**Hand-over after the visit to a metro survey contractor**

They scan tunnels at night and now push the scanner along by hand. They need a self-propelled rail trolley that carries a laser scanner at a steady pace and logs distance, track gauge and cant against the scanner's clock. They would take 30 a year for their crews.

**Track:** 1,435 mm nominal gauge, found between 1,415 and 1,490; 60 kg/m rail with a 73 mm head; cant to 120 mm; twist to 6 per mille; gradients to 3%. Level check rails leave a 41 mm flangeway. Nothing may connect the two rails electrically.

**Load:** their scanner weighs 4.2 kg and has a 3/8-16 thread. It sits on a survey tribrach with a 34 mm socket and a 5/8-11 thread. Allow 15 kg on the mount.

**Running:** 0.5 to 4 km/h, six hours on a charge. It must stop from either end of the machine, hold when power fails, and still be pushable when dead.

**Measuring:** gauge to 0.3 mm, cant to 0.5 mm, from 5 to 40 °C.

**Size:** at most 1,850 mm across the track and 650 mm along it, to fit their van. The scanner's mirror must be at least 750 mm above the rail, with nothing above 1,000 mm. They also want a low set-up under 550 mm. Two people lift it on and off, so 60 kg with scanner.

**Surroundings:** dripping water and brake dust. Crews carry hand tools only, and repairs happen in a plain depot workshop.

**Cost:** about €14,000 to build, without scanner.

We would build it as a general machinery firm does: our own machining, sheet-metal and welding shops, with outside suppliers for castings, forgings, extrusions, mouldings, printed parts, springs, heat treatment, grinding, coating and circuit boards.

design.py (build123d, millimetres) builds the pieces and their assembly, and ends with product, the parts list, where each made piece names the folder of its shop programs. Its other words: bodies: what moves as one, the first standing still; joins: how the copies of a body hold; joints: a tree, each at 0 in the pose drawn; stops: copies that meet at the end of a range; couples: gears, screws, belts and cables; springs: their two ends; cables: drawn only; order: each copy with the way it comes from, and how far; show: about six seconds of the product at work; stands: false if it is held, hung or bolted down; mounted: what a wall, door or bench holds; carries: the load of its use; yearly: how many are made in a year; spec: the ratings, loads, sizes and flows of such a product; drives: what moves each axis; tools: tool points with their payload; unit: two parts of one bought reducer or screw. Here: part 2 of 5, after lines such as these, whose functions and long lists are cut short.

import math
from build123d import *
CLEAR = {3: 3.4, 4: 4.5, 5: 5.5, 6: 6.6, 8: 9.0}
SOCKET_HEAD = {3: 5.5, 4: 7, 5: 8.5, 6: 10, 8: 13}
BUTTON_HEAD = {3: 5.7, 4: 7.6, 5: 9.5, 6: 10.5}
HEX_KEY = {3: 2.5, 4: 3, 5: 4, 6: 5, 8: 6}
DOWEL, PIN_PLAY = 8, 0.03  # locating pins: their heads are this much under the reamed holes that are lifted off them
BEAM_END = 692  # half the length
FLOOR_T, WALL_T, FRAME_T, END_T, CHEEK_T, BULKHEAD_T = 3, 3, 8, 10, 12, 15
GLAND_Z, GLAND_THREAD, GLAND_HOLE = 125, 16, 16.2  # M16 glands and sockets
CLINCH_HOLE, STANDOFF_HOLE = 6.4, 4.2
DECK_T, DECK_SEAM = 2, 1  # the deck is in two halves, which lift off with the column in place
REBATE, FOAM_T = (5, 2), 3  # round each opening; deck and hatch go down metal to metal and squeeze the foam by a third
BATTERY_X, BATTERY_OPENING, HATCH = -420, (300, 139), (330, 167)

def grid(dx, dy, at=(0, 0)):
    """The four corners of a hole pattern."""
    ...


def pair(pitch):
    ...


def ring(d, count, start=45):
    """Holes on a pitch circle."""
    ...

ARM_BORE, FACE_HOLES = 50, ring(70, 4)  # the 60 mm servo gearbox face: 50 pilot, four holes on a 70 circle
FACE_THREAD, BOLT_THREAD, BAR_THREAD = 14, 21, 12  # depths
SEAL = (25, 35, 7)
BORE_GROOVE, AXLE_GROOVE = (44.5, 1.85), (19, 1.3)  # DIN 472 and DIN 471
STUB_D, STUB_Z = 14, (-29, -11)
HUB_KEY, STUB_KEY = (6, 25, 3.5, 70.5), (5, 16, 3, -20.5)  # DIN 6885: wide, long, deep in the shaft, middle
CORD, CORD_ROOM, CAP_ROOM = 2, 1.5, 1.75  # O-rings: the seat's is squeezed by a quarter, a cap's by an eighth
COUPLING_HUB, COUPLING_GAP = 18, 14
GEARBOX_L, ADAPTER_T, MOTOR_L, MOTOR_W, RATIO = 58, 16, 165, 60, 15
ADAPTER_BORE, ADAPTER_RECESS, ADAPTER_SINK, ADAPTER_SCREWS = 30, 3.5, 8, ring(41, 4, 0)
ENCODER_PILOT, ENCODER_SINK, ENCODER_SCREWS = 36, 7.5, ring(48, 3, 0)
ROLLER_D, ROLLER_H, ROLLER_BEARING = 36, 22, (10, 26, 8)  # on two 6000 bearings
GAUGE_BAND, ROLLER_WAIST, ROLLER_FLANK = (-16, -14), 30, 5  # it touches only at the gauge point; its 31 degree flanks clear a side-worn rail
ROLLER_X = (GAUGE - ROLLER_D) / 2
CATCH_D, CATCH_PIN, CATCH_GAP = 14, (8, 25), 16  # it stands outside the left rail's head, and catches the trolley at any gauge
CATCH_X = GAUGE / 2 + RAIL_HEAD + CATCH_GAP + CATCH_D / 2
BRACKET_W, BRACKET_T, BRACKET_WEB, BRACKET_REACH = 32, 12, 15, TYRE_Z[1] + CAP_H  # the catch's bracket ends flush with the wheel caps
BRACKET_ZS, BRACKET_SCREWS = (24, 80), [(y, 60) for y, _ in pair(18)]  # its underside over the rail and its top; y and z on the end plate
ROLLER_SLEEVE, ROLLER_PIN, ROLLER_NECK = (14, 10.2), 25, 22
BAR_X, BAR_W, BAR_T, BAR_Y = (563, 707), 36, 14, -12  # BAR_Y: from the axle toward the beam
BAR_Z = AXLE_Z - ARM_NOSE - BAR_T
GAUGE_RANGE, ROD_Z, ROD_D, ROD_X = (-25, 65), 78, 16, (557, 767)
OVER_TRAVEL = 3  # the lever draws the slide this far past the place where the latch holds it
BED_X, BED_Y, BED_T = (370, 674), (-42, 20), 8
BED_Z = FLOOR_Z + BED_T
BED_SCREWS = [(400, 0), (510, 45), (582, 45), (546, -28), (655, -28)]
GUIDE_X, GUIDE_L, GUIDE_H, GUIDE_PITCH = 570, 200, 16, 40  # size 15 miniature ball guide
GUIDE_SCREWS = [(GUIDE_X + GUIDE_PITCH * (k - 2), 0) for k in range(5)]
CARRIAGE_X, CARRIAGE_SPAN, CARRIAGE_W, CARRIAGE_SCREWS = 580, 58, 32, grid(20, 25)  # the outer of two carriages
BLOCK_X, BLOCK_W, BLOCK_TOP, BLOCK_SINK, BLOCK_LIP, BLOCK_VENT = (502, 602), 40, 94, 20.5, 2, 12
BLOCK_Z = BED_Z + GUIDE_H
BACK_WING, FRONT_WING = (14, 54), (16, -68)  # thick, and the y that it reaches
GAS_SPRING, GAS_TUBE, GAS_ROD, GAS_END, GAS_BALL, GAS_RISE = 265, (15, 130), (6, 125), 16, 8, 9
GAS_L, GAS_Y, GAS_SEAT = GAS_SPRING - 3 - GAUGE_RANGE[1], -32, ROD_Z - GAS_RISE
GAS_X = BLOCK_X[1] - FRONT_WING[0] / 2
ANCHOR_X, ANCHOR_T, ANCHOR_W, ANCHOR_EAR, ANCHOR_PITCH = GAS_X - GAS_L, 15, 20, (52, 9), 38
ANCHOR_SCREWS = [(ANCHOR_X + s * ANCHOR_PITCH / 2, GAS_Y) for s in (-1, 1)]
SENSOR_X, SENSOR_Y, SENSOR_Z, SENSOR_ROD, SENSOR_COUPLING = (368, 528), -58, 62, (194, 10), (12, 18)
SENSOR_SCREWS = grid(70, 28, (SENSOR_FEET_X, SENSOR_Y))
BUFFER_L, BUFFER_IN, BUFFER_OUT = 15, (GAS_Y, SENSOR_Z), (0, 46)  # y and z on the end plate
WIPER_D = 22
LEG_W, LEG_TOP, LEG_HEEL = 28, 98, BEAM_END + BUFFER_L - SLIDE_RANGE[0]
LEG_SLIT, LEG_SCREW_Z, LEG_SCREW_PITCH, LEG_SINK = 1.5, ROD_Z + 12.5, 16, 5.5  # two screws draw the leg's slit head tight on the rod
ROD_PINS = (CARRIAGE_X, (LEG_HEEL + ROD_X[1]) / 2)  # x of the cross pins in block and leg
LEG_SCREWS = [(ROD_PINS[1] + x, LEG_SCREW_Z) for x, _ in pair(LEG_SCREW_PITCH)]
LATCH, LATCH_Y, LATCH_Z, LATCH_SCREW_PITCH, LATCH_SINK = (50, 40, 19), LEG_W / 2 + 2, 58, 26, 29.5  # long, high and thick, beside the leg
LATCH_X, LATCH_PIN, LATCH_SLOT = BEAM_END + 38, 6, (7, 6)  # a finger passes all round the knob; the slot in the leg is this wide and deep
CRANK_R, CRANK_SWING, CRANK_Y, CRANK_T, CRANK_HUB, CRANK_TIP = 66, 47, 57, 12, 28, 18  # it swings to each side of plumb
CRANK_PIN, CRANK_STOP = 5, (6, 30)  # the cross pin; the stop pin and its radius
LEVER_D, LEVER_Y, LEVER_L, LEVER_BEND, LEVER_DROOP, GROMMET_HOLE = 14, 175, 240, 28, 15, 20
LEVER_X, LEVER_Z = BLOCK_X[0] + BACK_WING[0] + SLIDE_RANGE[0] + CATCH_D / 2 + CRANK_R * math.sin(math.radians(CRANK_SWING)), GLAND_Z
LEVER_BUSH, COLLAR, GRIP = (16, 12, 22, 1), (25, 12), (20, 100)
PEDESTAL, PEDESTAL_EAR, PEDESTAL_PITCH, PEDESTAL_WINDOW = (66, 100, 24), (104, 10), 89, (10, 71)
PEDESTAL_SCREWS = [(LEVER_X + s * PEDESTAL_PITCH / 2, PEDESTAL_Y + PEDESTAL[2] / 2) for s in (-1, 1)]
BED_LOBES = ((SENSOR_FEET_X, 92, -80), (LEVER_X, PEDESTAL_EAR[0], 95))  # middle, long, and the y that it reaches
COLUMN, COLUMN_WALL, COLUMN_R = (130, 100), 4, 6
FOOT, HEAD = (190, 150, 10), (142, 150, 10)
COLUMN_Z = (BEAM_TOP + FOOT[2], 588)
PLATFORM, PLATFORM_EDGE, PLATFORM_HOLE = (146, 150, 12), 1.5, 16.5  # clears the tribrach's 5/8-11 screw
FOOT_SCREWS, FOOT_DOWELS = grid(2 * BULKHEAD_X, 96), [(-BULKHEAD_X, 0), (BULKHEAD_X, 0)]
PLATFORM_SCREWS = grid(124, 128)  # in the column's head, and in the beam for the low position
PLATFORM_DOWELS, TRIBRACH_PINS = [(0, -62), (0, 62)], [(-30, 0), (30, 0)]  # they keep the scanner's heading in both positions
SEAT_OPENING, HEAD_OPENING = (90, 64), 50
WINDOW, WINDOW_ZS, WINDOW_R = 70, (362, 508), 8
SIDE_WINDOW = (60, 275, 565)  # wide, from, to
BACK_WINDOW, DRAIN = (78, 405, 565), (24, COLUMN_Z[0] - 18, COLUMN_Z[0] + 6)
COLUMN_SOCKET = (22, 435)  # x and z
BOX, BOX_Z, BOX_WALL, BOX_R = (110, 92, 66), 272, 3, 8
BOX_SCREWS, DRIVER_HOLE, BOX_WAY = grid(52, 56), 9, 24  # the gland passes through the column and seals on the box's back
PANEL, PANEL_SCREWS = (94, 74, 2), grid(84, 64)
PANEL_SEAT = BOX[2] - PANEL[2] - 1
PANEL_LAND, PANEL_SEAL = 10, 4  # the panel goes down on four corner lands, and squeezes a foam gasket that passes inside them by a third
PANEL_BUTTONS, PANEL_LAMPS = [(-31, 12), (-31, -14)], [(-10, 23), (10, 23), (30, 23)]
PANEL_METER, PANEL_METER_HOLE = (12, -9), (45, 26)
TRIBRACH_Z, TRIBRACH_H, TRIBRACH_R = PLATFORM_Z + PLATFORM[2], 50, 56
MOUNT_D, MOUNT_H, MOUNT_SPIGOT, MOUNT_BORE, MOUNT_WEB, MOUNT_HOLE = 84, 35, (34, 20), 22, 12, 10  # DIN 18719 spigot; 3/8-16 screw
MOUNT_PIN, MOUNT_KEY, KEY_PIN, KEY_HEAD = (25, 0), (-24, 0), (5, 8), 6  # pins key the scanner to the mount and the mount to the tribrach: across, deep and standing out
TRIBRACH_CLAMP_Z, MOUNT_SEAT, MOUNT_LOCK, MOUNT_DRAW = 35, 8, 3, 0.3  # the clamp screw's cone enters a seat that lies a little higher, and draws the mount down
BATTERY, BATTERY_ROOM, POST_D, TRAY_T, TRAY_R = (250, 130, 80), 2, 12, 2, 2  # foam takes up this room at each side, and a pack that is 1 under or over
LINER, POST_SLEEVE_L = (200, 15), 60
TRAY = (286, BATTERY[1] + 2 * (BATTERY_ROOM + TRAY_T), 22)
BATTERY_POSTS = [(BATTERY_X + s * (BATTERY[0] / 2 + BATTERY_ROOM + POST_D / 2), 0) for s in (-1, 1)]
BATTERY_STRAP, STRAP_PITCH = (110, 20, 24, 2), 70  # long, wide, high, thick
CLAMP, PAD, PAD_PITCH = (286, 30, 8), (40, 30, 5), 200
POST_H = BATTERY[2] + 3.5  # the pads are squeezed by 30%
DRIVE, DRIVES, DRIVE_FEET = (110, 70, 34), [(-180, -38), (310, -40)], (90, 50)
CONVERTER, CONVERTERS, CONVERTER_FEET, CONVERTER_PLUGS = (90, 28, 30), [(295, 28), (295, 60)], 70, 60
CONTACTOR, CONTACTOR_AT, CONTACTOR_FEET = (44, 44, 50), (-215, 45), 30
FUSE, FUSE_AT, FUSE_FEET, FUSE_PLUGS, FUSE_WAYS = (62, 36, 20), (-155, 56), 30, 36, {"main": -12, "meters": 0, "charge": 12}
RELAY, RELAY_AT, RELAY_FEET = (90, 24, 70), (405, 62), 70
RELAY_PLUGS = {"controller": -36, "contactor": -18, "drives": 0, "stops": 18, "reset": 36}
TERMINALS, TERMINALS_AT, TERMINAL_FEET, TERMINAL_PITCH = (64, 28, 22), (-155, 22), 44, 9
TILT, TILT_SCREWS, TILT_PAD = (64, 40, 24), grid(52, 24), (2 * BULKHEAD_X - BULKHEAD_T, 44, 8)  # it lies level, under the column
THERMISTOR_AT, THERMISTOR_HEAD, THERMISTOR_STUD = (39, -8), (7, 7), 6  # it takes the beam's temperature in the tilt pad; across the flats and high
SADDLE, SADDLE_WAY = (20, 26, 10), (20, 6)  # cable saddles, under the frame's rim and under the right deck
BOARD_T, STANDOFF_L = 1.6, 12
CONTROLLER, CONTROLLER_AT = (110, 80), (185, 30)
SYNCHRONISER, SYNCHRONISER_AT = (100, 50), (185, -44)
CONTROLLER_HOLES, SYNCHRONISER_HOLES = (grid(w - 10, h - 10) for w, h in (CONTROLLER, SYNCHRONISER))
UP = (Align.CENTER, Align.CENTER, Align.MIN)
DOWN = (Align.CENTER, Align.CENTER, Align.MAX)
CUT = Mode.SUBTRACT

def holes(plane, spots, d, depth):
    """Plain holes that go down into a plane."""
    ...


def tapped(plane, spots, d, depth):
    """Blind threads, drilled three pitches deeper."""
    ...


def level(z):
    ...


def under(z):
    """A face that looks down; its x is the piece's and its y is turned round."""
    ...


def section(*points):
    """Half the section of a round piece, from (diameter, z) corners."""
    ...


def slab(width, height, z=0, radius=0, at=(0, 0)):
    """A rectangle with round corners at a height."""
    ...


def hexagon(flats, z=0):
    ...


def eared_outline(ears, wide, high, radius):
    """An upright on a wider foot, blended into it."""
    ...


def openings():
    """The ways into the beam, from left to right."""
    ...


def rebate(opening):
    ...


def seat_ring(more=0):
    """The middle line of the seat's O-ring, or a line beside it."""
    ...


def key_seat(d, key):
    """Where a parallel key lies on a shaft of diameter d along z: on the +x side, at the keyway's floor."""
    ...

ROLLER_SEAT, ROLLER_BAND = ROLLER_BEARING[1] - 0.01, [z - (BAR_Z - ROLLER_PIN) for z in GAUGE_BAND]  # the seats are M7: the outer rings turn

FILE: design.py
def make_roller():
    """Hardened; the ceramic balls of its bearings insulate it. Its neck is caught between them, and its lower flank rides in past the rail's head."""
    seat, wide, (low, high) = ROLLER_SEAT, ROLLER_BEARING[2], ROLLER_BAND
    with BuildPart() as roller:
        revolve(section((seat + 1, 0), (ROLLER_WAIST, 0), (ROLLER_D, low), (ROLLER_D, high), (ROLLER_WAIST, high + ROLLER_FLANK), (ROLLER_WAIST, ROLLER_H - 0.5),
                        (ROLLER_WAIST - 1, ROLLER_H), (seat + 1, ROLLER_H), (seat, ROLLER_H - 0.5),
                        (seat, ROLLER_H - wide), (ROLLER_NECK, ROLLER_H - wide), (ROLLER_NECK, wide), (seat, wide), (seat, 0.5)), Axis.Z)
    return roller.part


CATCH_H, CATCH_BORE = CATCH_PIN[1] - 0.3, CATCH_PIN[0] + 0.1


def make_catch_roller():
    """Acetal; it turns on a shoulder screw. The cocking lever's crank has one too."""
    with BuildPart() as roller:
        revolve(section((CATCH_BORE, 0), (CATCH_D - 1, 0), (CATCH_D, 0.5), (CATCH_D, CATCH_H - 0.5), (CATCH_D - 1, CATCH_H), (CATCH_BORE, CATCH_H)), Axis.Z)
    return roller.part


def make_catch_bracket():
    """Reaches over the left rail from the end plate, at x = 0; z = 0 is the catch roller's seat."""
    axis, (low, top) = CATCH_X - BEAM_END, [z - BAR_Z for z in BRACKET_ZS]
    toe, upper = 2 * axis - BRACKET_REACH, low + BRACKET_T
    with BuildPart() as bracket:
        with BuildSketch(Plane.XZ) as side:
            Polygon((0, low), (toe, low), (toe, 0), (BRACKET_REACH, 0), (BRACKET_REACH, upper), (BRACKET_WEB, upper), (BRACKET_WEB, top), (0, top), align=None)
            fillet(side.vertices().sort_by_distance((toe, low, 0))[0], 5)
            fillet(side.vertices().sort_by_distance((BRACKET_WEB, upper, 0))[0], 5)
        extrude(amount=BRACKET_W / 2, both=True)
        holes(Plane.YZ.offset(BRACKET_WEB), [(y, z - BAR_Z) for y, z in BRACKET_SCREWS], CLEAR[6], BRACKET_WEB)
        tapped(under(0), [(axis, 0)], 6, BAR_THREAD)
    return bracket.part


# ================================================================ Gauge slide

BED_THREADS = ((BED_SCREWS + ANCHOR_SCREWS + PEDESTAL_SCREWS, 5), (SENSOR_SCREWS, 4), (GUIDE_SCREWS, 3))


def make_slide_bed():
    """The origin is at its inner end, on the rod's line. One lobe carries the sensor, the other the lever's pedestal."""
    with BuildPart() as bed:
        with BuildSketch() as outline:
            with Locations((0, BED_Y[0])):
                Rectangle(BED_X[1] - BED_X[0], BED_Y[1] - BED_Y[0], align=Align.MIN)
            for middle, long, reach in BED_LOBES:
                with Locations((middle - BED_X[0], reach / 2)):
                    Rectangle(long, abs(reach))
            fillet(outline.vertices(), 4)
        extrude(amount=BED_T)
        for spots, d in BED_THREADS:
            holes(level(BED_T), [(x - BED_X[0], y) for x, y in spots], d, BED_T)
    return bed.part


def block_outline(*wings):
    """The block's body with these wings."""
    (x0, x1), half = (x - CARRIAGE_X for x in BLOCK_X), BLOCK_W / 2
    with BuildSketch() as top:
        with Locations(((x0 + x1) / 2, 0)):
            Rectangle(x1 - x0, BLOCK_W)
        for thick, reach in wings:
            with Locations((x0 + thick / 2 if reach > 0 else x1 - thick / 2, reach / 2)):
                Rectangle(thick, abs(reach))
        fillet(top.vertices().filter_by(lambda v: abs(abs(v.Y) - half) < 0.01 and x0 + 1 < v.X < x1 - 1), 8.5)
    return top.sketch


BLOCK_L, BLOCK_H, WING_H = BLOCK_X[1] - BLOCK_X[0], BLOCK_TOP - BLOCK_Z, GAS_SEAT - BLOCK_Z
BLOCK_FRONT, BLOCK_SIDE = Plane.YZ.offset(BLOCK_X[1] - CARRIAGE_X), Plane.XZ.offset(BLOCK_W / 2)
BLOCK_SCREWS = [(x - back, y) for back in (0, CARRIAGE_SPAN) for x, y in CARRIAGE_SCREWS]
BLOCK_SEAT, BLOCK_STUD = (-CARRIAGE_W / 2 - 0.5, CARRIAGE_W / 2), (GAS_X - CARRIAGE_X, GAS_Y)


def make_slide_block():
    """Sits on both carriages, with its far lip against their datum sides. The crank pushes its back wing; spring and sensor take hold of the low one in front."""
    with BuildPart() as block:
        extrude(Pos(Z=-BLOCK_LIP) * block_outline(BACK_WING, FRONT_WING), BLOCK_LIP + WING_H)
        extrude(block_outline(BACK_WING), BLOCK_H)
        extrude(slab(2 * BLOCK_L, BLOCK_SEAT[1] - BLOCK_SEAT[0], at=(0, sum(BLOCK_SEAT) / 2)), -BLOCK_LIP, mode=CUT)
        holes(BLOCK_FRONT, [(0, ROD_Z - BLOCK_Z)], ROD_D, BLOCK_X[1] - ROD_X[0])
        holes(BLOCK_FRONT, [(0, ROD_Z - BLOCK_Z)], BLOCK_VENT, BLOCK_L)
        holes(BLOCK_FRONT, [(SENSOR_Y, SENSOR_Z - BLOCK_Z)], 5, FRONT_WING[0])
        holes(level(WING_H), [BLOCK_STUD], 6, WING_H + BLOCK_LIP)
        holes(level(BLOCK_H), BLOCK_SCREWS, CLEAR[3], BLOCK_H)
        holes(level(BLOCK_H), BLOCK_SCREWS, 6, BLOCK_SINK)
        holes(BLOCK_SIDE, [(0, ROD_Z - BLOCK_Z)], CRANK_PIN, BLOCK_W)
    return block.part


def edge_up(high, thick):
    """The upper edge of a plate that is drawn lying, and fitted standing."""
    return Plane((0, high, thick / 2), x_dir=(1, 0, 0), z_dir=(0, 1, 0))


ANCHOR_H, STUD_THREAD = GAS_SEAT - BED_Z, 12


def make_spring_anchor():
    with BuildPart() as anchor:
        extrude(eared_outline(ANCHOR_EAR, ANCHOR_W, ANCHOR_H, 4.5), ANCHOR_T)
        tapped(edge_up(ANCHOR_H, ANCHOR_T), [(0, 0)], 6, STUD_THREAD)
        holes(edge_up(ANCHOR_EAR[1], ANCHOR_T), pair(ANCHOR_PITCH), CLEAR[5], ANCHOR_EAR[1])
    return anchor.part


def pedestal_outline():
    wide, high, _ = PEDESTAL
    with BuildSketch() as front:
        add(eared_outline(PEDESTAL_EAR, wide, high, 6.5))
        chamfer(front.vertices().group_by(Axis.Y)[-1], 20)
    return front.sketch


def pedestal_window():
    """Its sides stop the crank's pin at both ends of the swing."""
    (d, radius), (low, high) = CRANK_STOP, PEDESTAL_WINDOW
    return slab(2 * radius * math.sin(math.radians(CRANK_SWING)) + d, high - low, radius=7, at=(0, (low + high) / 2))


def make_lever_pedestal():
    thick = PEDESTAL[2]
    with BuildPart() as pedestal:
        extrude(pedestal_outline(), thick)
        extrude(pedestal_window(), thick, mode=CUT)
        holes(level(thick), [(0, LEVER_Z - BED_Z)], LEVER_BUSH[0], thick)
        holes(edge_up(PEDESTAL_EAR[1], thick), pair(PEDESTAL_PITCH), CLEAR[5], PEDESTAL_EAR[1])
    return pedestal.part


def on_crank(radius):
    """A point on the crank's middle line. Lever and crank share their axes: z along the shaft, x along the handle."""
    return tuple(Vector(0, -radius).rotate(Axis.Z, LEVER_DROOP - CRANK_SWING))[:2]


def crank_outline():
    hub, tip = CRANK_HUB / 2, CRANK_TIP / 2
    way = Vector(on_crank(1))
    sides = [way.rotate(Axis.Z, s * math.degrees(math.acos((hub - tip) / CRANK_R))) for s in (1, -1)]
    with BuildSketch() as side:
        with BuildLine():
            for out in sides:
                Line(out * hub, way * CRANK_R + out * tip)
            ThreePointArc(sides[0] * hub, -way * hub, sides[1] * hub)
            ThreePointArc(*[way * CRANK_R + out * tip for out in (sides[0], way, sides[1])])
        make_face()
    return side.sketch


def make_crank():
    with BuildPart() as crank:
        extrude(crank_outline(), CRANK_T, dir=(0, 0, 1))
        for radius, d in ((0, LEVER_D), (CRANK_STOP[1], CRANK_STOP[0]), (CRANK_R, 6)):
            holes(level(CRANK_T), [on_crank(radius)], d, CRANK_T)
        holes(edge_up(CRANK_HUB / 2, CRANK_T), [(0, 0)], CRANK_PIN, 2 * CRANK_HUB)
    return crank.part


def make_cocking_lever():
    """Shaft and handle are one rod; z = 0 is its inner end."""
    shaft = LEVER_Y - CRANK_Y
    with BuildPart() as lever:
        with BuildLine():
            FilletPolyline((0, 0, 0), (0, 0, shaft), (LEVER_L, 0, shaft), radius=LEVER_BEND)
        with BuildSketch():
            Circle(LEVER_D / 2)
        sweep()
        chamfer([edge for face in lever.faces().filter_by(GeomType.PLANE) for edge in face.edges()], ROD_END)
        holes(edge_up(LEVER_D / 2, CRANK_T), [(0, 0)], CRANK_PIN, LEVER_D)
    return lever.part


ROD_L, ROD_GROUND, ROD_END = ROD_X[1] - ROD_X[0], ROD_D - 0.04, 0.8
ROD_SIDE, ROD_HOLES = Plane.XZ.offset(ROD_D / 2), [(x - ROD_X[0], 0) for x in ROD_PINS]


def make_push_rod():
    with BuildPart() as rod:
        Cylinder(ROD_GROUND / 2, ROD_L, rotation=(0, 90, 0), align=UP)
        chamfer(rod.edges().filter_by(GeomType.CIRCLE), ROD_END)
        holes(ROD_SIDE, ROD_HOLES, CRANK_PIN, ROD_D)
    return rod.part


def on_leg(spots):
    """x from the roller's axis, y up from the foot's underside."""
    return [(x - ROLLER_X, z - BAR_Z) for x, z in spots]


LEG_SIDE, LEG_BACK = Plane.XZ.offset(LEG_W / 2), Plane.YZ.offset(ROD_X[1] - ROLLER_X)


def leg_outline():
    toe, ((heel, top), (back, _)) = -12, on_leg([(LEG_HEEL, LEG_TOP), (ROD_X[1], LEG_TOP)])
    with BuildSketch() as side:
        Polygon((toe, 0), (back - 20, 0), (back, 30), (back, top), (heel, top), (heel, BAR_T), (toe, BAR_T), align=None)
        fillet(side.vertices().sort_by_distance((heel, BAR_T, 0))[0], 5.5)
    return side.sketch


def latch_slot():
    """In the leg's far side. Its inner end bears on the pin at the narrowest gauge."""
    wide = LATCH_SLOT[0]
    long = wide + OVER_TRAVEL
    with BuildSketch(LEG_SIDE.offset(-LEG_W)) as slot, Locations(*on_leg([(LATCH_X - GAUGE_RANGE[0] + (long - LATCH_PIN) / 2, LATCH_Z)])):
        SlotOverall(long, wide)
    return slot.sketch


def make_gauge_leg():
    """Its head is clamped on the rod, and a cross pin sets it upright and at its length."""
    screws, long = on_leg(LEG_SCREWS), ROD_X[1] - LEG_HEEL
    with BuildPart() as leg:
        extrude(Plane.XZ * leg_outline(), LEG_W / 2, both=True)
        holes(LEG_BACK, [(0, ROD_Z - BAR_Z)], ROD_D, long)
        extrude(slab(long, LEG_SLIT, ROD_Z - BAR_Z, at=(ROD_PINS[1] - ROLLER_X, 0)), LEG_TOP - ROD_Z, mode=CUT)
        holes(LEG_SIDE, screws, 5, LEG_W)
        holes(LEG_SIDE, screws, CLEAR[5], LEG_W / 2)
        holes(LEG_SIDE, screws, 9.5, LEG_SINK)
        holes(LEG_SIDE, on_leg([(ROD_PINS[1], ROD_Z)]), CRANK_PIN, LEG_W)
        extrude(latch_slot(), LATCH_SLOT[1], dir=(0, -1, 0), mode=CUT)
        holes(under(0), [(0, 0)], 8, BAR_T)
    return leg.part


LATCH_END = Plane.YZ.offset(BEAM_END + LATCH[0] - LATCH_X)
LATCH_HOLES = [(y, LATCH[2] / 2) for y, _ in pair(LATCH_SCREW_PITCH)]


def make_latch_block():
    """Carries the plunger, along z, that holds the gauge roller back while the trolley is set on the rails."""
    long, high, thick = LATCH
    with BuildPart() as block:
        extrude(slab(long, high, radius=2, at=(BEAM_END + long / 2 - LATCH_X, 0)), thick)
        holes(level(thick), [(0, 0)], 12, thick)
        holes(LATCH_END, LATCH_HOLES, CLEAR[5], long)
        holes(LATCH_END, LATCH_HOLES, 9.5, LATCH_SINK)
    return block.part


# ================================================================ Battery holder

def make_battery_tray():
    length, wide, high = TRAY
    with BuildPart() as tray:
        with BuildSketch(Plane.YZ) as channel:
            Rectangle(wide, high, align=(Align.CENTER, Align.MIN))
            fillet(channel.vertices().group_by(Axis.Y)[0], TRAY_R + TRAY_T)
            with Locations((0, TRAY_T)):
                RectangleRounded(wide - 2 * TRAY_T, 2 * high, TRAY_R, align=(Align.CENTER, Align.MIN), mode=CUT)
        extrude(amount=length / 2, both=True)
        holes(level(TRAY_T), [(x - BATTERY_X, y) for x, y in BATTERY_POSTS], CLEAR[6], TRAY_T)
    return tray.part


def make_battery_clamp():
    with BuildPart() as clamp:
        extrude(slab(*CLAMP[:2], radius=6), CLAMP[2])
        holes(level(CLAMP[2]), [(x - BATTERY_X, y) for x, y in BATTERY_POSTS], CLEAR[6], CLAMP[2])
    return clamp.part


def make_battery_pad():
    """Foam, drawn at its free thickness."""
    with BuildPart() as pad:
        extrude(slab(*PAD[:2], radius=3), PAD[2])
    return pad.part


# ================================================================ Column

COLUMN_L = COLUMN_Z[1] - COLUMN_Z[0]


def column_face(side):
    """A face of the tube, seen from outside: 0 is the front, then round to the right. Its y is the height above the rail."""
    turn, out = side * 90, COLUMN[1 - side % 2] / 2
    normal = Vector(0, -1, 0).rotate(Axis.Z, turn)
    return Plane(normal * out + Vector(0, 0, -COLUMN_Z[0]), x_dir=Vector(1, 0, 0).rotate(Axis.Z, turn), z_dir=normal)


COLUMN_WINDOWS = [[(WINDOW, z - WINDOW / 2, z + WINDOW / 2) for z in WINDOW_ZS], [SIDE_WINDOW], [BACK_WINDOW, DRAIN], [SIDE_WINDOW]]
BOX_FIXINGS = [(x, z + BOX_Z) for x, z in BOX_SCREWS]
COLUMN_HOLES = ((0, BOX_FIXINGS, CLEAR[4]), (0, [(0, BOX_Z)], BOX_WAY), (0, [COLUMN_SOCKET], GLAND_HOLE), (2, BOX_FIXINGS, DRIVER_HOLE))


def make_column_tube():
    with BuildPart() as tube:
        extrude(slab(*COLUMN, radius=COLUMN_R), COLUMN_L)
        extrude(slab(*(v - 2 * COLUMN_WALL for v in COLUMN), radius=COLUMN_R - COLUMN_WALL), COLUMN_L, mode=CUT)
        for side, windows in enumerate(COLUMN_WINDOWS):
            with BuildSketch(column_face(side)):
                for wide, low, high in windows:
                    with Locations((0, (low + high) / 2)):
                        RectangleRounded(wide, high - low, WINDOW_R)
            extrude(amount=-COLUMN_WALL, mode=CUT)
        for side, spots, d in COLUMN_HOLES:
            holes(column_face(side), spots, d, COLUMN_WALL)
    return tube.part


def make_column_foot():
    with BuildPart() as foot:
        extrude(slab(*FOOT[:2], radius=8), FOOT[2])
        holes(level(FOOT[2]), [(0, 0)], GLAND_THREAD, FOOT[2])
        holes(level(FOOT[2]), FOOT_SCREWS, CLEAR[8], FOOT[2])
        holes(level(FOOT[2]), FOOT_DOWELS, DOWEL, FOOT[2])
    return foot.part


def make_column_head():
    with BuildPart() as head:
        extrude(slab(*HEAD[:2], radius=6), HEAD[2])
        holes(level(HEAD[2]), [(0, 0)], HEAD_OPENING, HEAD[2])
        holes(level(HEAD[2]), PLATFORM_SCREWS, 6, HEAD[2])
        holes(level(HEAD[2]), PLATFORM_DOWELS, DOWEL, HEAD[2])
    return head.part


def make_platform():
    """Goes on the column, or straight on the beam for the low position."""
    with BuildPart() as platform:
        extrude(slab(*PLATFORM[:2], radius=10), PLATFORM[2])
        chamfer(platform.edges().group_by(Axis.Z)[-1], PLATFORM_EDGE)
        holes(level(PLATFORM[2]), [(0, 0)], PLATFORM_HOLE, PLATFORM[2])
        holes(level(PLATFORM[2]), PLATFORM_SCREWS, CLEAR[6], PLATFORM[2])
        holes(level(PLATFORM[2]), TRIBRACH_PINS, *KEY_PIN)
        holes(under(0), PLATFORM_DOWELS, DOWEL, DOWEL)
    return platform.part


MOUNT_SIDE = Plane((MOUNT_SPIGOT[0] / 2, 0, TRIBRACH_CLAMP_Z + MOUNT_DRAW - TRIBRACH_H), x_dir=(0, 1, 0), z_dir=(1, 0, 0))


def make_scanner_mount():
    """Its spigot is clamped in the tribrach; the scanner's 3/8-16 screw comes up through it."""
    (spigot, long), top = (MOUNT_SPIGOT[0] - 0.04, MOUNT_SPIGOT[1]), MOUNT_H
    with BuildPart() as mount:
        revolve(section((MOUNT_BORE, -long), (spigot - 2, -long), (spigot, 1 - long), (spigot, 0), (MOUNT_D - 24, 0), (MOUNT_D, top - 12), (MOUNT_D, top - 1), (MOUNT_D - 2, top),
                        (MOUNT_HOLE, top), (MOUNT_HOLE, top - MOUNT_WEB), (MOUNT_BORE, top - MOUNT_WEB)), Axis.Z)
        holes(level(top), [MOUNT_PIN], *KEY_PIN)
        holes(under(0), [MOUNT_KEY], *KEY_PIN)
        with Locations(MOUNT_SIDE):
            CounterSinkHole(MOUNT_LOCK / 2, MOUNT_SEAT / 2, spigot / 2, counter_sink_angle=90)
    return mount.part


def inside_lands(inset, z=0):
    """The panel's outline less its corner lands."""
    wide, high, _ = PANEL
    with BuildSketch(level(z)) as outline:
        Rectangle(wide - 2 * inset, high - 2 * inset)
        with Locations(*grid(wide, high)):
            RectangleRounded(2 * (PANEL_LAND + inset), 2 * (PANEL_LAND + inset), 4 + inset, mode=CUT)
    return outline.sketch


def make_control_box():
    """z = 0 lies on the column, and the panel is let into the front."""
    (wide, high, deep), seat, ledge = BOX, PANEL_SEAT, 8
    with BuildPart() as box:
        extrude(slab(wide, high, radius=BOX_R), deep)
        fillet(box.edges().group_by(Axis.Z)[-1], 3)
        extrude(slab(wide - 2 * BOX_WALL, high - 2 * BOX_WALL, BOX_WALL, BOX_R - BOX_WALL), seat - ledge - BOX_WALL, mode=CUT)
        extrude(slab(PANEL[0] + 0.6, PANEL[1] + 0.6, seat, 4.3), deep - seat, mode=CUT)
        extrude(inside_lands(-0.3, seat), -REBATE[1], mode=CUT)
        extrude(inside_lands(PANEL_SEAL, seat), -ledge, mode=CUT)
        with Locations(*BOX_SCREWS):
            Cylinder(5.5, 11, align=UP)
        holes(under(0), BOX_SCREWS, 5, 9)  # heat-set inserts, in blind holes
        holes(level(seat), PANEL_SCREWS, 4, 6)
        holes(under(0), [(0, 0)], GLAND_HOLE + 0.3, BOX_WALL)
        holes(Plane.XZ.offset(high / 2), [(0, deep / 2)], 3, BOX_WALL)  # drain
    return box.part


def make_panel_gasket():
    # Closed-cell EPDM foam, drawn at its free thickness
    with BuildPart() as gasket:
        extrude(inside_lands(0), FOAM_T)
        extrude(inside_lands(PANEL_SEAL), FOAM_T, mode=CUT)
    return gasket.part


def make_control_panel():
    wide, high, thick = PANEL
    with BuildPart() as panel:
        extrude(slab(wide, high, radius=4), thick)
        extrude(slab(*PANEL_METER_HOLE, at=PANEL_METER), thick, mode=CUT)
        for spots, d in ((PANEL_BUTTONS, 16.2), (PANEL_LAMPS, 8.2), (PANEL_SCREWS, CLEAR[3])):
            holes(level(thick), spots, d, thick)
    return panel.part


# ================================================================ Boards

def bare_board(size, spots):
    with BuildPart() as board:
        extrude(slab(*size), BOARD_T)
        holes(level(BOARD_T), spots, 3.2, BOARD_T)
    return board.part


def make_controller():
    return bare_board(CONTROLLER, CONTROLLER_HOLES)


def make_synchroniser():
    return bare_board(SYNCHRONISER, SYNCHRONISER_HOLES)


# ================================================================ Standard parts

def round_part(*points):
    with BuildPart() as part:
        revolve(section(*points), Axis.Z)
    return part.part


def socket_screw(d, length):
    head = SOCKET_HEAD[d]
    with BuildPart() as screw:
        revolve(section((0, -length), (0.77 * d, -length), (d, 0.12 * d - length), (d, 0), (head, 0), (head, 0.9 * d), (head - 0.2 * d, d), (0, d)), Axis.Z)
        extrude(hexagon(HEX_KEY[d], d), -0.55 * d, mode=CUT)
    return screw.part


def button_screw(d, length):
    head, high = BUTTON_HEAD[d], 0.55 * d
    with BuildPart() as screw:
        with BuildSketch(Plane.XZ):
            with BuildLine():
                Polyline((0.4 * d, high), (0, high), (0, -length), (0.38 * d, -length), (d / 2, 0.12 * d - length), (d / 2, 0), (head / 2, 0), (head / 2, 0.15 * high))
                RadiusArc((head / 2, 0.15 * high), (0.4 * d, high), -0.6 * head)
            make_face()
        revolve(axis=Axis.Z)
        extrude(hexagon(0.62 * d, high), -0.7 * high, mode=CUT)
    return screw.part


def set_screw(d, length):
    with BuildPart() as screw:
        revolve(section((0, -length), (0.78 * d, -length), (d, 0.6 - length), (d, 0), (0, 0)), Axis.Z)
        extrude(hexagon(d / 2), -3, mode=CUT)
    return screw.part


def nut(d, flats, high):
    with BuildPart() as part:
        extrude(hexagon(flats), high)
        holes(level(high), [(0, 0)], d, high)
    return part.part


def lock_nut(d, flats, high, collar):
    """With a nylon insert."""
    with BuildPart() as part:
        extrude(hexagon(flats), high)
        revolve(section((0, high), (0.94 * flats, high), (0.94 * flats, collar - 1.7), (0.8 * flats, collar), (0, collar)), Axis.Z)
        holes(level(collar), [(0, 0)], d, collar)
    return part.part


def o_ring(bore):
    with BuildPart() as part:
        Torus((bore + CORD) / 2, CORD / 2)
    return part.part


def make_seat_ring():
    """An O-ring as it lies in the seat's groove."""
    path = seat_ring().wire()
    with BuildPart() as cord:
        with BuildSketch(Plane(path @ 0, z_dir=path % 0)):
            Circle(CORD / 2)
        sweep(path=path)
    return cord.part


def foam_strip(k):
    """Self-adhesive strip, laid round an opening; drawn at its free thickness."""
    opening = openings()[k]
    with BuildPart() as strip:
        extrude(rebate(opening), FOAM_T, dir=(0, 0, 1))
        extrude(opening, FOAM_T, dir=(0, 0, 1), mode=CUT)
    return strip.part


def sleeve(outer, bore, high):
    return round_part((bore, 0), (outer, 0), (outer, high), (bore, high))


def insert(d, length):
    return round_part((d, -length), (d + 1, -length), (d + 1, 0), (d, 0))


def make_clinch_nut():
    return round_part((5, -0.9), (CLINCH_HOLE, -0.9), (CLINCH_HOLE, 0), (8.7, 0), (8.7, 2), (5, 2))


def dowel(d, length):
    return round_part((0, 0), (0.8 * d, 0), (d, 0.1 * d), (d, length - 0.1 * d), (0.8 * d, length), (0, length))


def locating_pin(d, shank, head):
    """The shank is pressed in; the head has play, and a long lead-in."""
    tight, loose, top = d + 0.02, d - PIN_PLAY, shank + head
    return round_part((0, 0), (0.8 * d, 0), (tight, 0.1 * d), (tight, shank), (loose, shank), (loose, top - 0.25 * d), (0.75 * d, top), (0, top))


def diamond_pin(d, shank, head):
    """Its head bears only on two lands, along x; the shank is turned to its heading and set with retaining compound."""
    r, land, waist = d / 2, 0.15 * d, 0.425 * d
    with BuildPart() as pin:
        add(dowel(d - PIN_PLAY, shank + head))
        with BuildSketch(level(shank)):
            Circle(r + 1)
            Polygon((r, land), (0, waist), (-r, land), (-r, -land), (0, -waist), (r, -land), align=None, mode=CUT)
        extrude(amount=head, mode=CUT)
    return pin.part


def flanged_bush(shaft, outer, long, flange, thick):
    bore = shaft + 0.05
    return round_part((bore, thick - long), (outer - 0.9, thick - long), (outer, thick - long + 0.8), (outer, 0), (flange, 0), (flange, thick), (bore, thick))


def make_collar():
    outer, wide = COLLAR
    with BuildPart() as collar:
        add(sleeve(outer, LEVER_D, wide))
        holes(Plane.YZ.offset(outer / 2), [(0, wide / 2)], 6, outer / 2)
    return collar.part


def make_spring_pin():
    with BuildPart() as pin:
        Cylinder(CRANK_PIN / 2, CRANK_HUB, align=DOWN)
        chamfer(pin.edges().filter_by(GeomType.CIRCLE), 0.5)
        holes(level(0), [(0, 0)], CRANK_PIN - 2, CRANK_HUB)
        extrude(slab(CRANK_PIN, 0.6, at=(CRANK_PIN / 2, 0)), -CRANK_HUB, mode=CUT)
    return pin.part


def inner_ring(bearing):
    bore, outer, wide = bearing
    return sleeve(bore + 0.32 * (outer - bore), bore, wide)


def outer_ring(bearing):
    """With the balls and seals, which stand back from its faces."""
    bore, outer, wide = bearing
    seal, land = bore + 0.32 * (outer - bore) + 0.1, outer - 0.3 * (outer - bore)
    return round_part((seal, 0.3), (land, 0.3), (land, 0), (outer, 0), (outer, wide), (land, wide), (land, wide - 0.3), (seal, wide - 0.3))


def parallel_key(key):
    with BuildPart() as part:
        with BuildSketch():
            SlotOverall(key[1], key[0])
        extrude(amount=key[0])
    return part.part


def make_shaft_circlip():
    """DIN 471, 20 x 1.2."""
    with BuildPart() as clip:
        with BuildSketch():
            with Locations((0, 0.5)):
                Circle(11.6)
            with Locations((-3.8, -10.8), (3.8, -10.8)):
                Circle(2)
                Circle(1, mode=CUT)
            Circle(AXLE_GROOVE[0] / 2, mode=CUT)
            Rectangle(3.6, 20, align=(Align.CENTER, Align.MAX), mode=CUT)
        extrude(amount=1.2)
    return clip.part


def make_bore_circlip():
    """DIN 472, 42 x 1.75."""
    with BuildPart() as clip:
        with BuildSketch():
            Circle(BORE_GROOVE[0] / 2)
            with Locations((0, -0.8)):
                Circle(19, mode=CUT)
            with Locations((-6, -18), (6, -18)):
                Circle(2.6)
                Circle(1.25, mode=CUT)
            Rectangle(7.1, 30, align=(Align.CENTER, Align.MAX), mode=CUT)
        extrude(amount=1.75)
    return clip.part


def make_lip_seal():
    d, outer, wide = SEAL
    return round_part((d + 3, 0), (outer - 0.7, 0), (outer, 0.7), (outer, wide), (outer - 2.6, wide), (outer - 2.6, 2), (d + 4.2, 2), (d + 4.2, wide - 0.4), (d + 3, wide - 0.4), (d, 5), (d + 3, 2))


def make_roller_pin():
    """ISO 7379 shoulder screw, 10 x 25, M8."""
    long, top = ROLLER_PIN, ROLLER_PIN + 7
    with BuildPart() as pin:
        revolve(section((0, -13), (6.5, -13), (8, -12.25), (8, -2.8), (6.25, -2.8), (6.25, 0), (9.4, 0), (10, 0.3), (10, long), (16, long), (16, top - 0.6), (14.8, top), (0, top)), Axis.Z)
        extrude(hexagon(5, top), -4.2, mode=CUT)
    return pin.part


def make_catch_pin():
    """ISO 7379 shoulder screw, 8 x 25, M6."""
    d, long = CATCH_PIN
    with BuildPart() as pin:
        revolve(section((0, -11), (4.8, -11), (6, -10.4), (6, -2.6), (4.6, -2.6), (4.6, 0), (d - 0.6, 0), (d, 0.3), (d, long), (13, long), (13, long + 5), (12, long + 5.5), (0, long + 5.5)), Axis.Z)
        extrude(hexagon(4, long + 5.5), -3.3, mode=CUT)
    return pin.part


def make_battery_post():
    """Round, so that it leaves the pack the same room however it is turned."""
    with BuildPart() as post:
        Cylinder(POST_D / 2, POST_H, align=UP)
        with Locations(*[(0, y, POST_H - 14) for y, _ in pair(POST_D)]):
            Box(POST_D, 2, 10, align=UP, mode=CUT)  # flats for a 10 spanner
        holes(level(POST_H), [(0, 0)], 6, 16)
        holes(under(0), [(0, 0)], 6, 16)
    return post.part


def make_tray_liner():
    """Self-adhesive foam, drawn at its free thickness."""
    with BuildPart() as liner:
        extrude(slab(*LINER), FOAM_T)
    return liner.part


def knurled_screw(head, high, length):
    """An M6 hand screw."""
    with BuildPart() as screw:
        revolve(section((0, -length), (4.8, -length), (6, 0.6 - length), (6, 0), (13, 0), (13, 3), (9, 5), (9, high - 9), (head, high - 8), (head, high - 1), (head - 2, high), (0, high)), Axis.Z)
        holes(level(high), ring(head + 0.6, 12), 1.6, 9)
    return screw.part


# ================================================================ Bought units of the drive; z runs along the axle

def keyed_bore(z, depth):
    """A 14 mm bore with its keyway, down from z."""
    holes(level(z), [(0, 0)], STUB_D, depth)
    extrude(slab(9.3, STUB_KEY[0], z, at=(4.65, 0)), -depth, mode=CUT)


def jaws(start, z):
    """The three claws of a jaw coupling, each 34 degrees wide."""
    with BuildSketch(level(z)) as claws:
        with PolarLocations(0, 3, start):
            Polygon((0, 0), *[(30, s * 30 * math.tan(math.radians(17))) for s in (-1, 1)], align=None)
        Circle(20, mode=Mode.INTERSECT)
        Circle(11, mode=CUT)
    return claws.sketch


def make_coupling_hub():
    with BuildPart() as hub:
        Cylinder(20, COUPLING_HUB, align=UP)
        extrude(jaws(30, COUPLING_HUB), COUPLING_GAP - 1, dir=(0, 0, 1))
        keyed_bore(COUPLING_HUB, COUPLING_HUB)
        holes(Plane.YZ.offset(20), [(0, COUPLING_HUB / 2)], 5, 12)
    return hub.part


def make_coupling_spider():
    with BuildPart() as spider:
        add(sleeve(40, 16, COUPLING_GAP))
        for start in (30, 90):
            extrude(jaws(start, 0), COUPLING_GAP, dir=(0, 0, 1), mode=CUT)
    return spider.part


def make_gearbox_housing():
    """z = 0 is the output face."""
    with BuildPart() as housing:
        extrude(slab(62, 62, radius=4), -8)
        revolve(section((0, 3), (ARM_BORE - 0.02, 3), (ARM_BORE - 0.02, 0), (58, 0), (58, -30), (57, -30), (57, -31), (58, -31), (58, -GEARBOX_L),
                        (ADAPTER_BORE - 0.02, -GEARBOX_L), (ADAPTER_BORE - 0.02, -GEARBOX_L - 2), (0, -GEARBOX_L - 2)), Axis.Z)
        revolve(section((0, 3), (17.1, 3), (17.1, -14), (46, -14), (46, -46), (22.1, -46), (22.1, -GEARBOX_L - 2), (0, -GEARBOX_L - 2)), Axis.Z, mode=CUT)
        holes(level(0), FACE_HOLES, CLEAR[5], 8)
        holes(under(-GEARBOX_L), ADAPTER_SCREWS, 4, 10)
    return housing.part


def make_gearbox_output():
    with BuildPart() as shaft:
        revolve(section((0, 35), (13, 35), (STUB_D, 34.5), (STUB_D, 4), (17, 4), (17, -14.1), (44, -14.1), (44, -30), (0, -30)), Axis.Z)
        add(key_seat(STUB_D, (*STUB_KEY[:3], 25.5)) * parallel_key(STUB_KEY))
    return shaft.part

def make_gearbox_input():
    with BuildPart() as sun:
        revolve(section((0, -30.1), (44, -30.1), (44, -45.9), (22, -45.9), (22, -69), (0, -69)), Axis.Z)
        keyed_bore(-43, 26)
    return sun.part


STATOR_L, BRAKE_L = 85, 42
MOTOR_PLUGS = {"power": (9, 90), "encoder": (-9, 146)}  # to the side, and behind the motor's face
MOTOR_CABLE_Z = MOTOR_W / 2 + 5
RELEASE = Plane((-MOTOR_W / 2, 0, -STATOR_L - 24), x_dir=(0, 0, 1), z_dir=(-1, 0, 0))  # the brake's hand release, under the motor
RELEASE_SPINDLE, RELEASE_L = (8, 10), 60


def motor_section(z):
    """The motor's square body, fluted at the corners for its screws."""
    with BuildSketch(level(z)) as body:
        RectangleRounded(MOTOR_W, MOTOR_W, 4)
        with Locations(*ring(78, 4)):
            Circle(8.6, mode=CUT)
    return body.sketch


def motor_plug(name):
    side, back = MOTOR_PLUGS[name]
    extrude(slab(12, 14, -back, 2, (MOTOR_W / 2 + 5, side)), -17)


def make_motor_housing():
    """z = 0 is the motor's face."""
    with BuildPart() as housing:
        extrude(slab(MOTOR_W, MOTOR_W, radius=4), -8)
        Cylinder((ARM_BORE - 0.02) / 2, 3, align=UP)
        extrude(motor_section(-8), 8 - STATOR_L)
        revolve(section((0, 3), (15.1, 3), (15.1, -14), (52, -14), (52, -76), (10.1, -76), (10.1, -STATOR_L), (0, -STATOR_L)), Axis.Z, mode=CUT)
        holes(level(0), FACE_HOLES, CLEAR[4], 8)
    return housing.part


def make_motor_stator():
    return round_part((34, -17), (48, -17), (48, -24), (52, -24), (52, -66), (48, -66), (48, -73), (34, -73), (34, -66), (31, -66), (31, -24), (34, -24))


def make_motor_brake():
    with BuildPart() as brake:
        extrude(motor_section(-STATOR_L), -BRAKE_L)
        chamfer(brake.faces().sort_by(Axis.Z)[-1].outer_wire().edges(), 0.5)
        motor_plug("power")
        holes(level(-STATOR_L), [(0, 0)], 10.4, BRAKE_L)
        holes(level(-STATOR_L - 8), [(0, 0)], 46, 5)  # the friction disc's room
        holes(RELEASE, [(0, 0)], RELEASE_SPINDLE[0] + 0.1, RELEASE_SPINDLE[1])
    return brake.part


def make_brake_release():
    """A quarter turn lifts the brake's armature on a cam and stays there, so that the trolley can be pushed without power; its switch then bars the drive."""
    d, deep = RELEASE_SPINDLE
    with BuildPart() as lever:
        revolve(section((0, -deep), (d, -deep), (d, 0), (16, 0), (16, 10), (14, 11), (0, 11)), Axis.Z)
        extrude(slab(RELEASE_L, 10, 6, 4, (RELEASE_L / 2, 0)), 4)
    return lever.part


def make_motor_encoder():
    front = STATOR_L + BRAKE_L
    with BuildPart() as cap:
        extrude(motor_section(-front), front - MOTOR_L)
        chamfer(cap.faces().sort_by(Axis.Z)[0].edges(), 1.5)
        motor_plug("encoder")
        holes(level(-front), [(0, 0)], 44, 26)
    return cap.part


def make_motor_rotor():
    disc, code = -STATOR_L - 8.5, -STATOR_L - BRAKE_L - 12
    with BuildPart() as rotor:
        revolve(section((0, 30), (13, 30), (STUB_D, 29.5), (STUB_D, 4), (15, 4), (15, -14.1), (20, -14.1), (20, -24), (30, -24), (30, -66), (16, -66), (16, -75.9), (10, -75.9),
                        (10, disc), (44, disc), (44, disc - 4), (10, disc - 4), (10, code), (34, code), (34, code - 2), (0, code - 2)), Axis.Z)
        add(key_seat(STUB_D, (*STUB_KEY[:3], 20)) * parallel_key(STUB_KEY))
    return rotor.part


def make_cable_strap():
    """Hook-and-loop tape round the motor and its encoder cable."""
    def loop(more):
        with BuildSketch() as outline:
            with BuildLine():
                h, side = MOTOR_W / 2 + more, MOTOR_PLUGS["encoder"][0]
                FilletPolyline((-h, -h), (h, -h), (h + 8.6, side - 4), (h + 8.6, side + 4), (h, h), (-h, h), close=True, radius=2 + more)
            make_face()
        return outline.sketch
    with BuildPart() as strap:
        extrude(loop(1.2), 9, both=True)
        extrude(loop(0), 9, both=True, mode=CUT)
    return strap.part


def make_encoder_body():
    """58 mm clamping flange; z = 0 is its face, and the shaft points to +z."""
    with BuildPart() as body:
        revolve(section((10.1, 10), (ENCODER_PILOT - 0.02, 10), (ENCODER_PILOT - 0.02, 0), (58, 0), (58, -42), (54, -44), (0, -44), (0, -30), (40, -30), (40, -20), (10.1, -20)), Axis.Z)
        with Locations((28, 0, -32)):
            Cylinder(6, 10, rotation=(0, 90, 0), align=UP)
        holes(level(0), ENCODER_SCREWS, 3, 8)
    return body.part


def make_encoder_shaft():
    return round_part((0, 30), (9, 30), (10, 29.5), (10, -20.1), (36, -20.1), (36, -29.9), (0, -29.9))


def make_bellows_coupling():
    folds = [(d, 16 + 2 * k + dz) for k in range(10) for d, dz in ((22, 0), (29, 1))]
    with BuildPart() as coupling:
        revolve(section((10, 0), (30, 0), (30, 15), *folds, (22, 36), (30, 37), (30, 55), (STUB_D, 55), (STUB_D, 37), (19, 37), (19, 14), (10, 14)), Axis.Z)
        keyed_bore(55, 18)
        holes(Plane.YZ.offset(15), [(0, 6)], 5, 12)
    return coupling.part


# ================================================================ Bought units of the gauge slide

def guide_section(play):
    w, waist = 7.5 + play, 6.3 + play
    side = [(w, -play), (w, 4.5), (waist, 5.8), (waist, 6.8), (w, 8), (w, 10 + play)]
    with BuildSketch(Plane.YZ) as rail:
        Polygon(*side, *[(-y, z) for y, z in reversed(side)], align=None)
    return rail.sketch


def make_guide_rail():
    spots = [(x - GUIDE_X, y) for x, y in GUIDE_SCREWS]
    with BuildPart() as rail:
        extrude(guide_section(0), GUIDE_L / 2, both=True)
        holes(level(10), spots, 3.5, 10)
        holes(level(10), spots, 6, 4.5)
    return rail.part


def make_guide_carriage():
    with BuildPart() as carriage:
        extrude(slab(26.7, CARRIAGE_W, 4), GUIDE_H - 4)
        extrude(slab(42.1, CARRIAGE_W - 1, 4), GUIDE_H - 4.6)
        extrude(guide_section(0.05), 30, both=True, mode=CUT)
        holes(level(GUIDE_H), CARRIAGE_SCREWS, 3, 4)
    return carriage.part


def make_ball_stud():
    with BuildPart() as stud:
        extrude(hexagon(8), 3)
        revolve(section((0, -10), (4.8, -10), (6, -9.4), (6, 0), (4.3, 0), (4.3, GAS_RISE), (0, GAS_RISE)), Axis.Z)
        with Locations((0, 0, GAS_RISE)):
            Sphere(GAS_BALL / 2)
    return stud.part


def strut_end(d, long):
    """A ball socket at the origin, whose stud lies toward -y, with a tube or rod along z."""
    with BuildPart() as end:
        with BuildSketch(Plane.XZ.offset(0.3 * GAS_BALL)):
            Circle(6.5)
        extrude(amount=-GAS_BALL)
        revolve(section((0, 5), (8, 5), (8, GAS_END), (d, GAS_END), (d, GAS_END + long), (0, GAS_END + long)), Axis.Z)
        Sphere(GAS_BALL / 2 + 0.03, mode=CUT)
    return end.part


def make_gauge_spring():
    d, long = GAS_TUBE
    with BuildPart() as tube:
        add(strut_end(d, long))
        holes(level(GAS_END + long), [(0, 0)], GAS_ROD[0] + 0.1, long - 6)
    return tube.part


def make_gauge_sensor():
    """The origin is on its rod's line, at the closed end."""
    length, drop = SENSOR_X[1] - SENSOR_X[0], SENSOR_Z - BED_Z
    spots = [(x - SENSOR_X[0], y - SENSOR_Y) for x, y in SENSOR_SCREWS]
    with BuildPart() as body:
        extrude(Plane.YZ * slab(19, 19, radius=3), length)
        for x in sorted({x for x, _ in spots}):
            extrude(slab(12, 16, -drop, at=(x, 0)), drop - 9)
            extrude(slab(12, 38, -drop, 3, (x, 0)), 4)
        holes(level(4 - drop), spots, CLEAR[4], 4)
        holes(Plane.YZ.offset(length), [(0, 0)], 5.1, length - 3)
    return body.part


def make_sensor_rod():
    """z = 0 is where its thread begins; the ball coupling next to it keeps side loads off the rod."""
    (long, thread), (d, coupling) = SENSOR_ROD, SENSOR_COUPLING
    return round_part((0, -thread), (4, -thread), (5, 0.5 - thread), (5, 0), (d, 0), (d, coupling - 2), (5, coupling), (5, long - thread), (0, long - thread))


def make_buffer():
    return round_part((0, -10), (4, -10), (4, 0), (15, 0), (15, BUFFER_L - 2), (12, BUFFER_L), (0, BUFFER_L))


def make_rod_wiper():
    """Its lip gives half a millimetre, so the ball guide alone leads the rod."""
    return round_part((ROD_D + 2, -7), (WIPER_D - 0.8, -7), (WIPER_D, -6.3), (WIPER_D, -2), (ROD_D + 3.5, -2), (ROD_D + 1.2, 0), (ROD_GROUND, 0), (ROD_D + 2, -3))


def make_lever_grommet():
    """z = 0 is the wall's outer face; its thin lip lies on the lever's shaft."""
    rim, mouth, middle = GROMMET_HOLE + 5, LEVER_D + 3, -WALL_T / 2
    return round_part((mouth, 2), (rim, 2), (rim, 0), (GROMMET_HOLE, 0), (GROMMET_HOLE, -WALL_T), (GROMMET_HOLE + 2, -WALL_T), (GROMMET_HOLE - 1, -WALL_T - 2), (mouth, -WALL_T - 2),
                      (mouth - 1, middle - 0.5), (LEVER_D + 0.15, middle), (mouth - 1, middle + 0.5))


def make_lever_grip():
    """z = 0 is the lever's end."""
    outer, long = GRIP
    return round_part((0, 3), (outer - 4, 3), (outer, 0), (outer, -long), (LEVER_D - 0.2, -long), (LEVER_D - 0.2, 0), (0, 0))


def make_plunger_body():
    with BuildPart() as body:
        Cylinder(6, 20, align=DOWN)
        extrude(hexagon(14), 7)
        holes(level(7), [(0, 0)], LATCH_PIN + 0.06, 27)
    return body.part


def make_plunger_knob():
    return round_part((0, -20), (5, -20), (LATCH_PIN, -19.5), (LATCH_PIN, 13.3), (15.5, 13.3), (16, 20), (23, 26), (25, 29), (23, 32), (14, 36), (0, 37.3))


# ================================================================ Bought electrics

def potted_unit(size, feet, plugs, plug=(14, 10, 6)):
    """A case with M4 holes underneath and keyed plugs on top."""
    with BuildPart() as unit:
        extrude(slab(*size[:2], radius=3), size[2])
        chamfer(unit.edges().group_by(Axis.Z)[-1], 1)
        for at in plugs:
            extrude(slab(*plug[:2], size[2], 1, at), plug[2])
        holes(under(0), feet, 4, 9)
    return unit.part


DRIVE_PLUGS = {"supply": -42, "safety": -21, "bus": 0, "encoder": 21, "power": 42}  # x, toward the motor


def make_servo_drive():
    with BuildPart() as drive:
        add(potted_unit(DRIVE, grid(*DRIVE_FEET), [(x, 0) for x in DRIVE_PLUGS.values()], (18, 12, 8)))
        with Locations(*[(0, s * y, DRIVE[2]) for s in (-1, 1) for y in (13, 20, 27)]):
            Box(DRIVE[0] - 36, 3.5, 9, align=DOWN, mode=CUT)  # cooling fins
    return drive.part


def make_converter(*more_plugs):
    return potted_unit(CONVERTER, pair(CONVERTER_FEET), [*pair(CONVERTER_PLUGS), *more_plugs])


def make_fuse():
    return potted_unit(FUSE, pair(FUSE_FEET), [(x, y) for x, _ in pair(FUSE_PLUGS) for y in FUSE_WAYS.values()])


def make_safety_relay():
    return potted_unit(RELAY, pair(RELAY_FEET), [(x, 0) for x in RELAY_PLUGS.values()])


def make_cable_saddle():
    """z = 0 is its adhesive back; the leads run along x."""
    (long, wide, high), (room, deep) = SADDLE, SADDLE_WAY
    with BuildPart() as saddle:
        extrude(slab(long, wide, radius=2), 2)
        extrude(slab(long / 2, wide), high)
        extrude(slab(long, room, 2), deep, mode=CUT)
    return saddle.part


def make_contactor():
    with BuildPart() as contactor:
        add(potted_unit((*CONTACTOR[:2], 14), pair(CONTACTOR_FEET), []))
        with Locations((0, 0, 14)):
            Cylinder(20, CONTACTOR[2] - 14, align=UP)
        with Locations((-10, -5, CONTACTOR[2]), (10, -5, CONTACTOR[2])):
            Cylinder(4, 8, align=UP)
        extrude(slab(18, 8, CONTACTOR[2], 1, (0, 12)), 6)
    return contactor.part


def make_terminal_block():
    with BuildPart() as block:
        add(potted_unit(TERMINALS, pair(TERMINAL_FEET), []))
        with Locations(*[(TERMINAL_PITCH * (k - 2.5), 0, TERMINALS[2]) for k in range(6)]):
            Box(1.5, TERMINALS[1], 6, align=DOWN, mode=CUT)
    return block.part


def make_tilt_sensor():
    with BuildPart() as sensor:
        extrude(slab(*TILT[:2], radius=3), 5)
        extrude(slab(40, TILT[1], radius=3), TILT[2])
        holes(level(5), TILT_SCREWS, CLEAR[4], 5)
    return sensor.part


def make_beam_thermistor():
    """z = 0 bears on the pad; its two-core lead leaves at the top."""
    with BuildPart() as probe:
        revolve(section((0, -THERMISTOR_STUD), (3, -THERMISTOR_STUD), (4, 0.5 - THERMISTOR_STUD), (4, 0), (0, 0)), Axis.Z)
        extrude(hexagon(THERMISTOR_HEAD[0]), THERMISTOR_HEAD[1])
    return probe.part


BATTERY_PLUGS = {"main": (112, 42), "charge": (85, 42)}


def make_battery():
    """Two lifting straps stand up on the pack's top, one on each side of the clamp."""
    long, wide, high, thick = BATTERY_STRAP
    with BuildPart() as battery:
        extrude(slab(*BATTERY[:2], radius=6), BATTERY[2])
        chamfer(battery.edges().group_by(Axis.Z)[-1] + battery.edges().group_by(Axis.Z)[0], 2)
        for at in BATTERY_PLUGS.values():
            extrude(slab(20, 24, BATTERY[2], 2, at), 16)
        with BuildSketch(*[Plane.XZ.offset(y) for y, _ in pair(STRAP_PITCH)]), Locations((0, BATTERY[2])):
            for inset, mode in ((0, Mode.ADD), (thick, CUT)):
                Trapezoid(long - 2 * inset, high - inset, 60, align=(Align.CENTER, Align.MIN), mode=mode)
        extrude(amount=wide / 2, both=True)
    return battery.part


def make_stop_body():
    return round_part((0, -13), (22, -13), (22, 0), (29.5, 0), (29.5, 10), (27.5, 11), (18, 11), (18, 5), (0, 5))


def make_stop_head():
    with BuildPart() as head:
        with Locations((0, 0, 20)):
            Cylinder(20, 19, align=UP)
        fillet(head.edges().group_by(Axis.Z)[-1], 9.5)
        fillet(head.edges().group_by(Axis.Z)[0], 1.5)
        with Locations((0, 0, 10)):
            Cylinder(9, 12, align=UP)
    return head.part


def make_stop_nut():
    return round_part((22, -DECK_T), (29, -DECK_T), (29, -DECK_T - 6), (22, -DECK_T - 6))


STOP_DEPTH = 47


def make_stop_contacts():
    with BuildPart() as contacts:
        extrude(slab(29.5, 29.5, -13, 2), -6)
        for s in (-1, 1):
            extrude(slab(9.7, 38, -19, at=(5 * s, 0)), 19 - STOP_DEPTH)
    return contacts.part
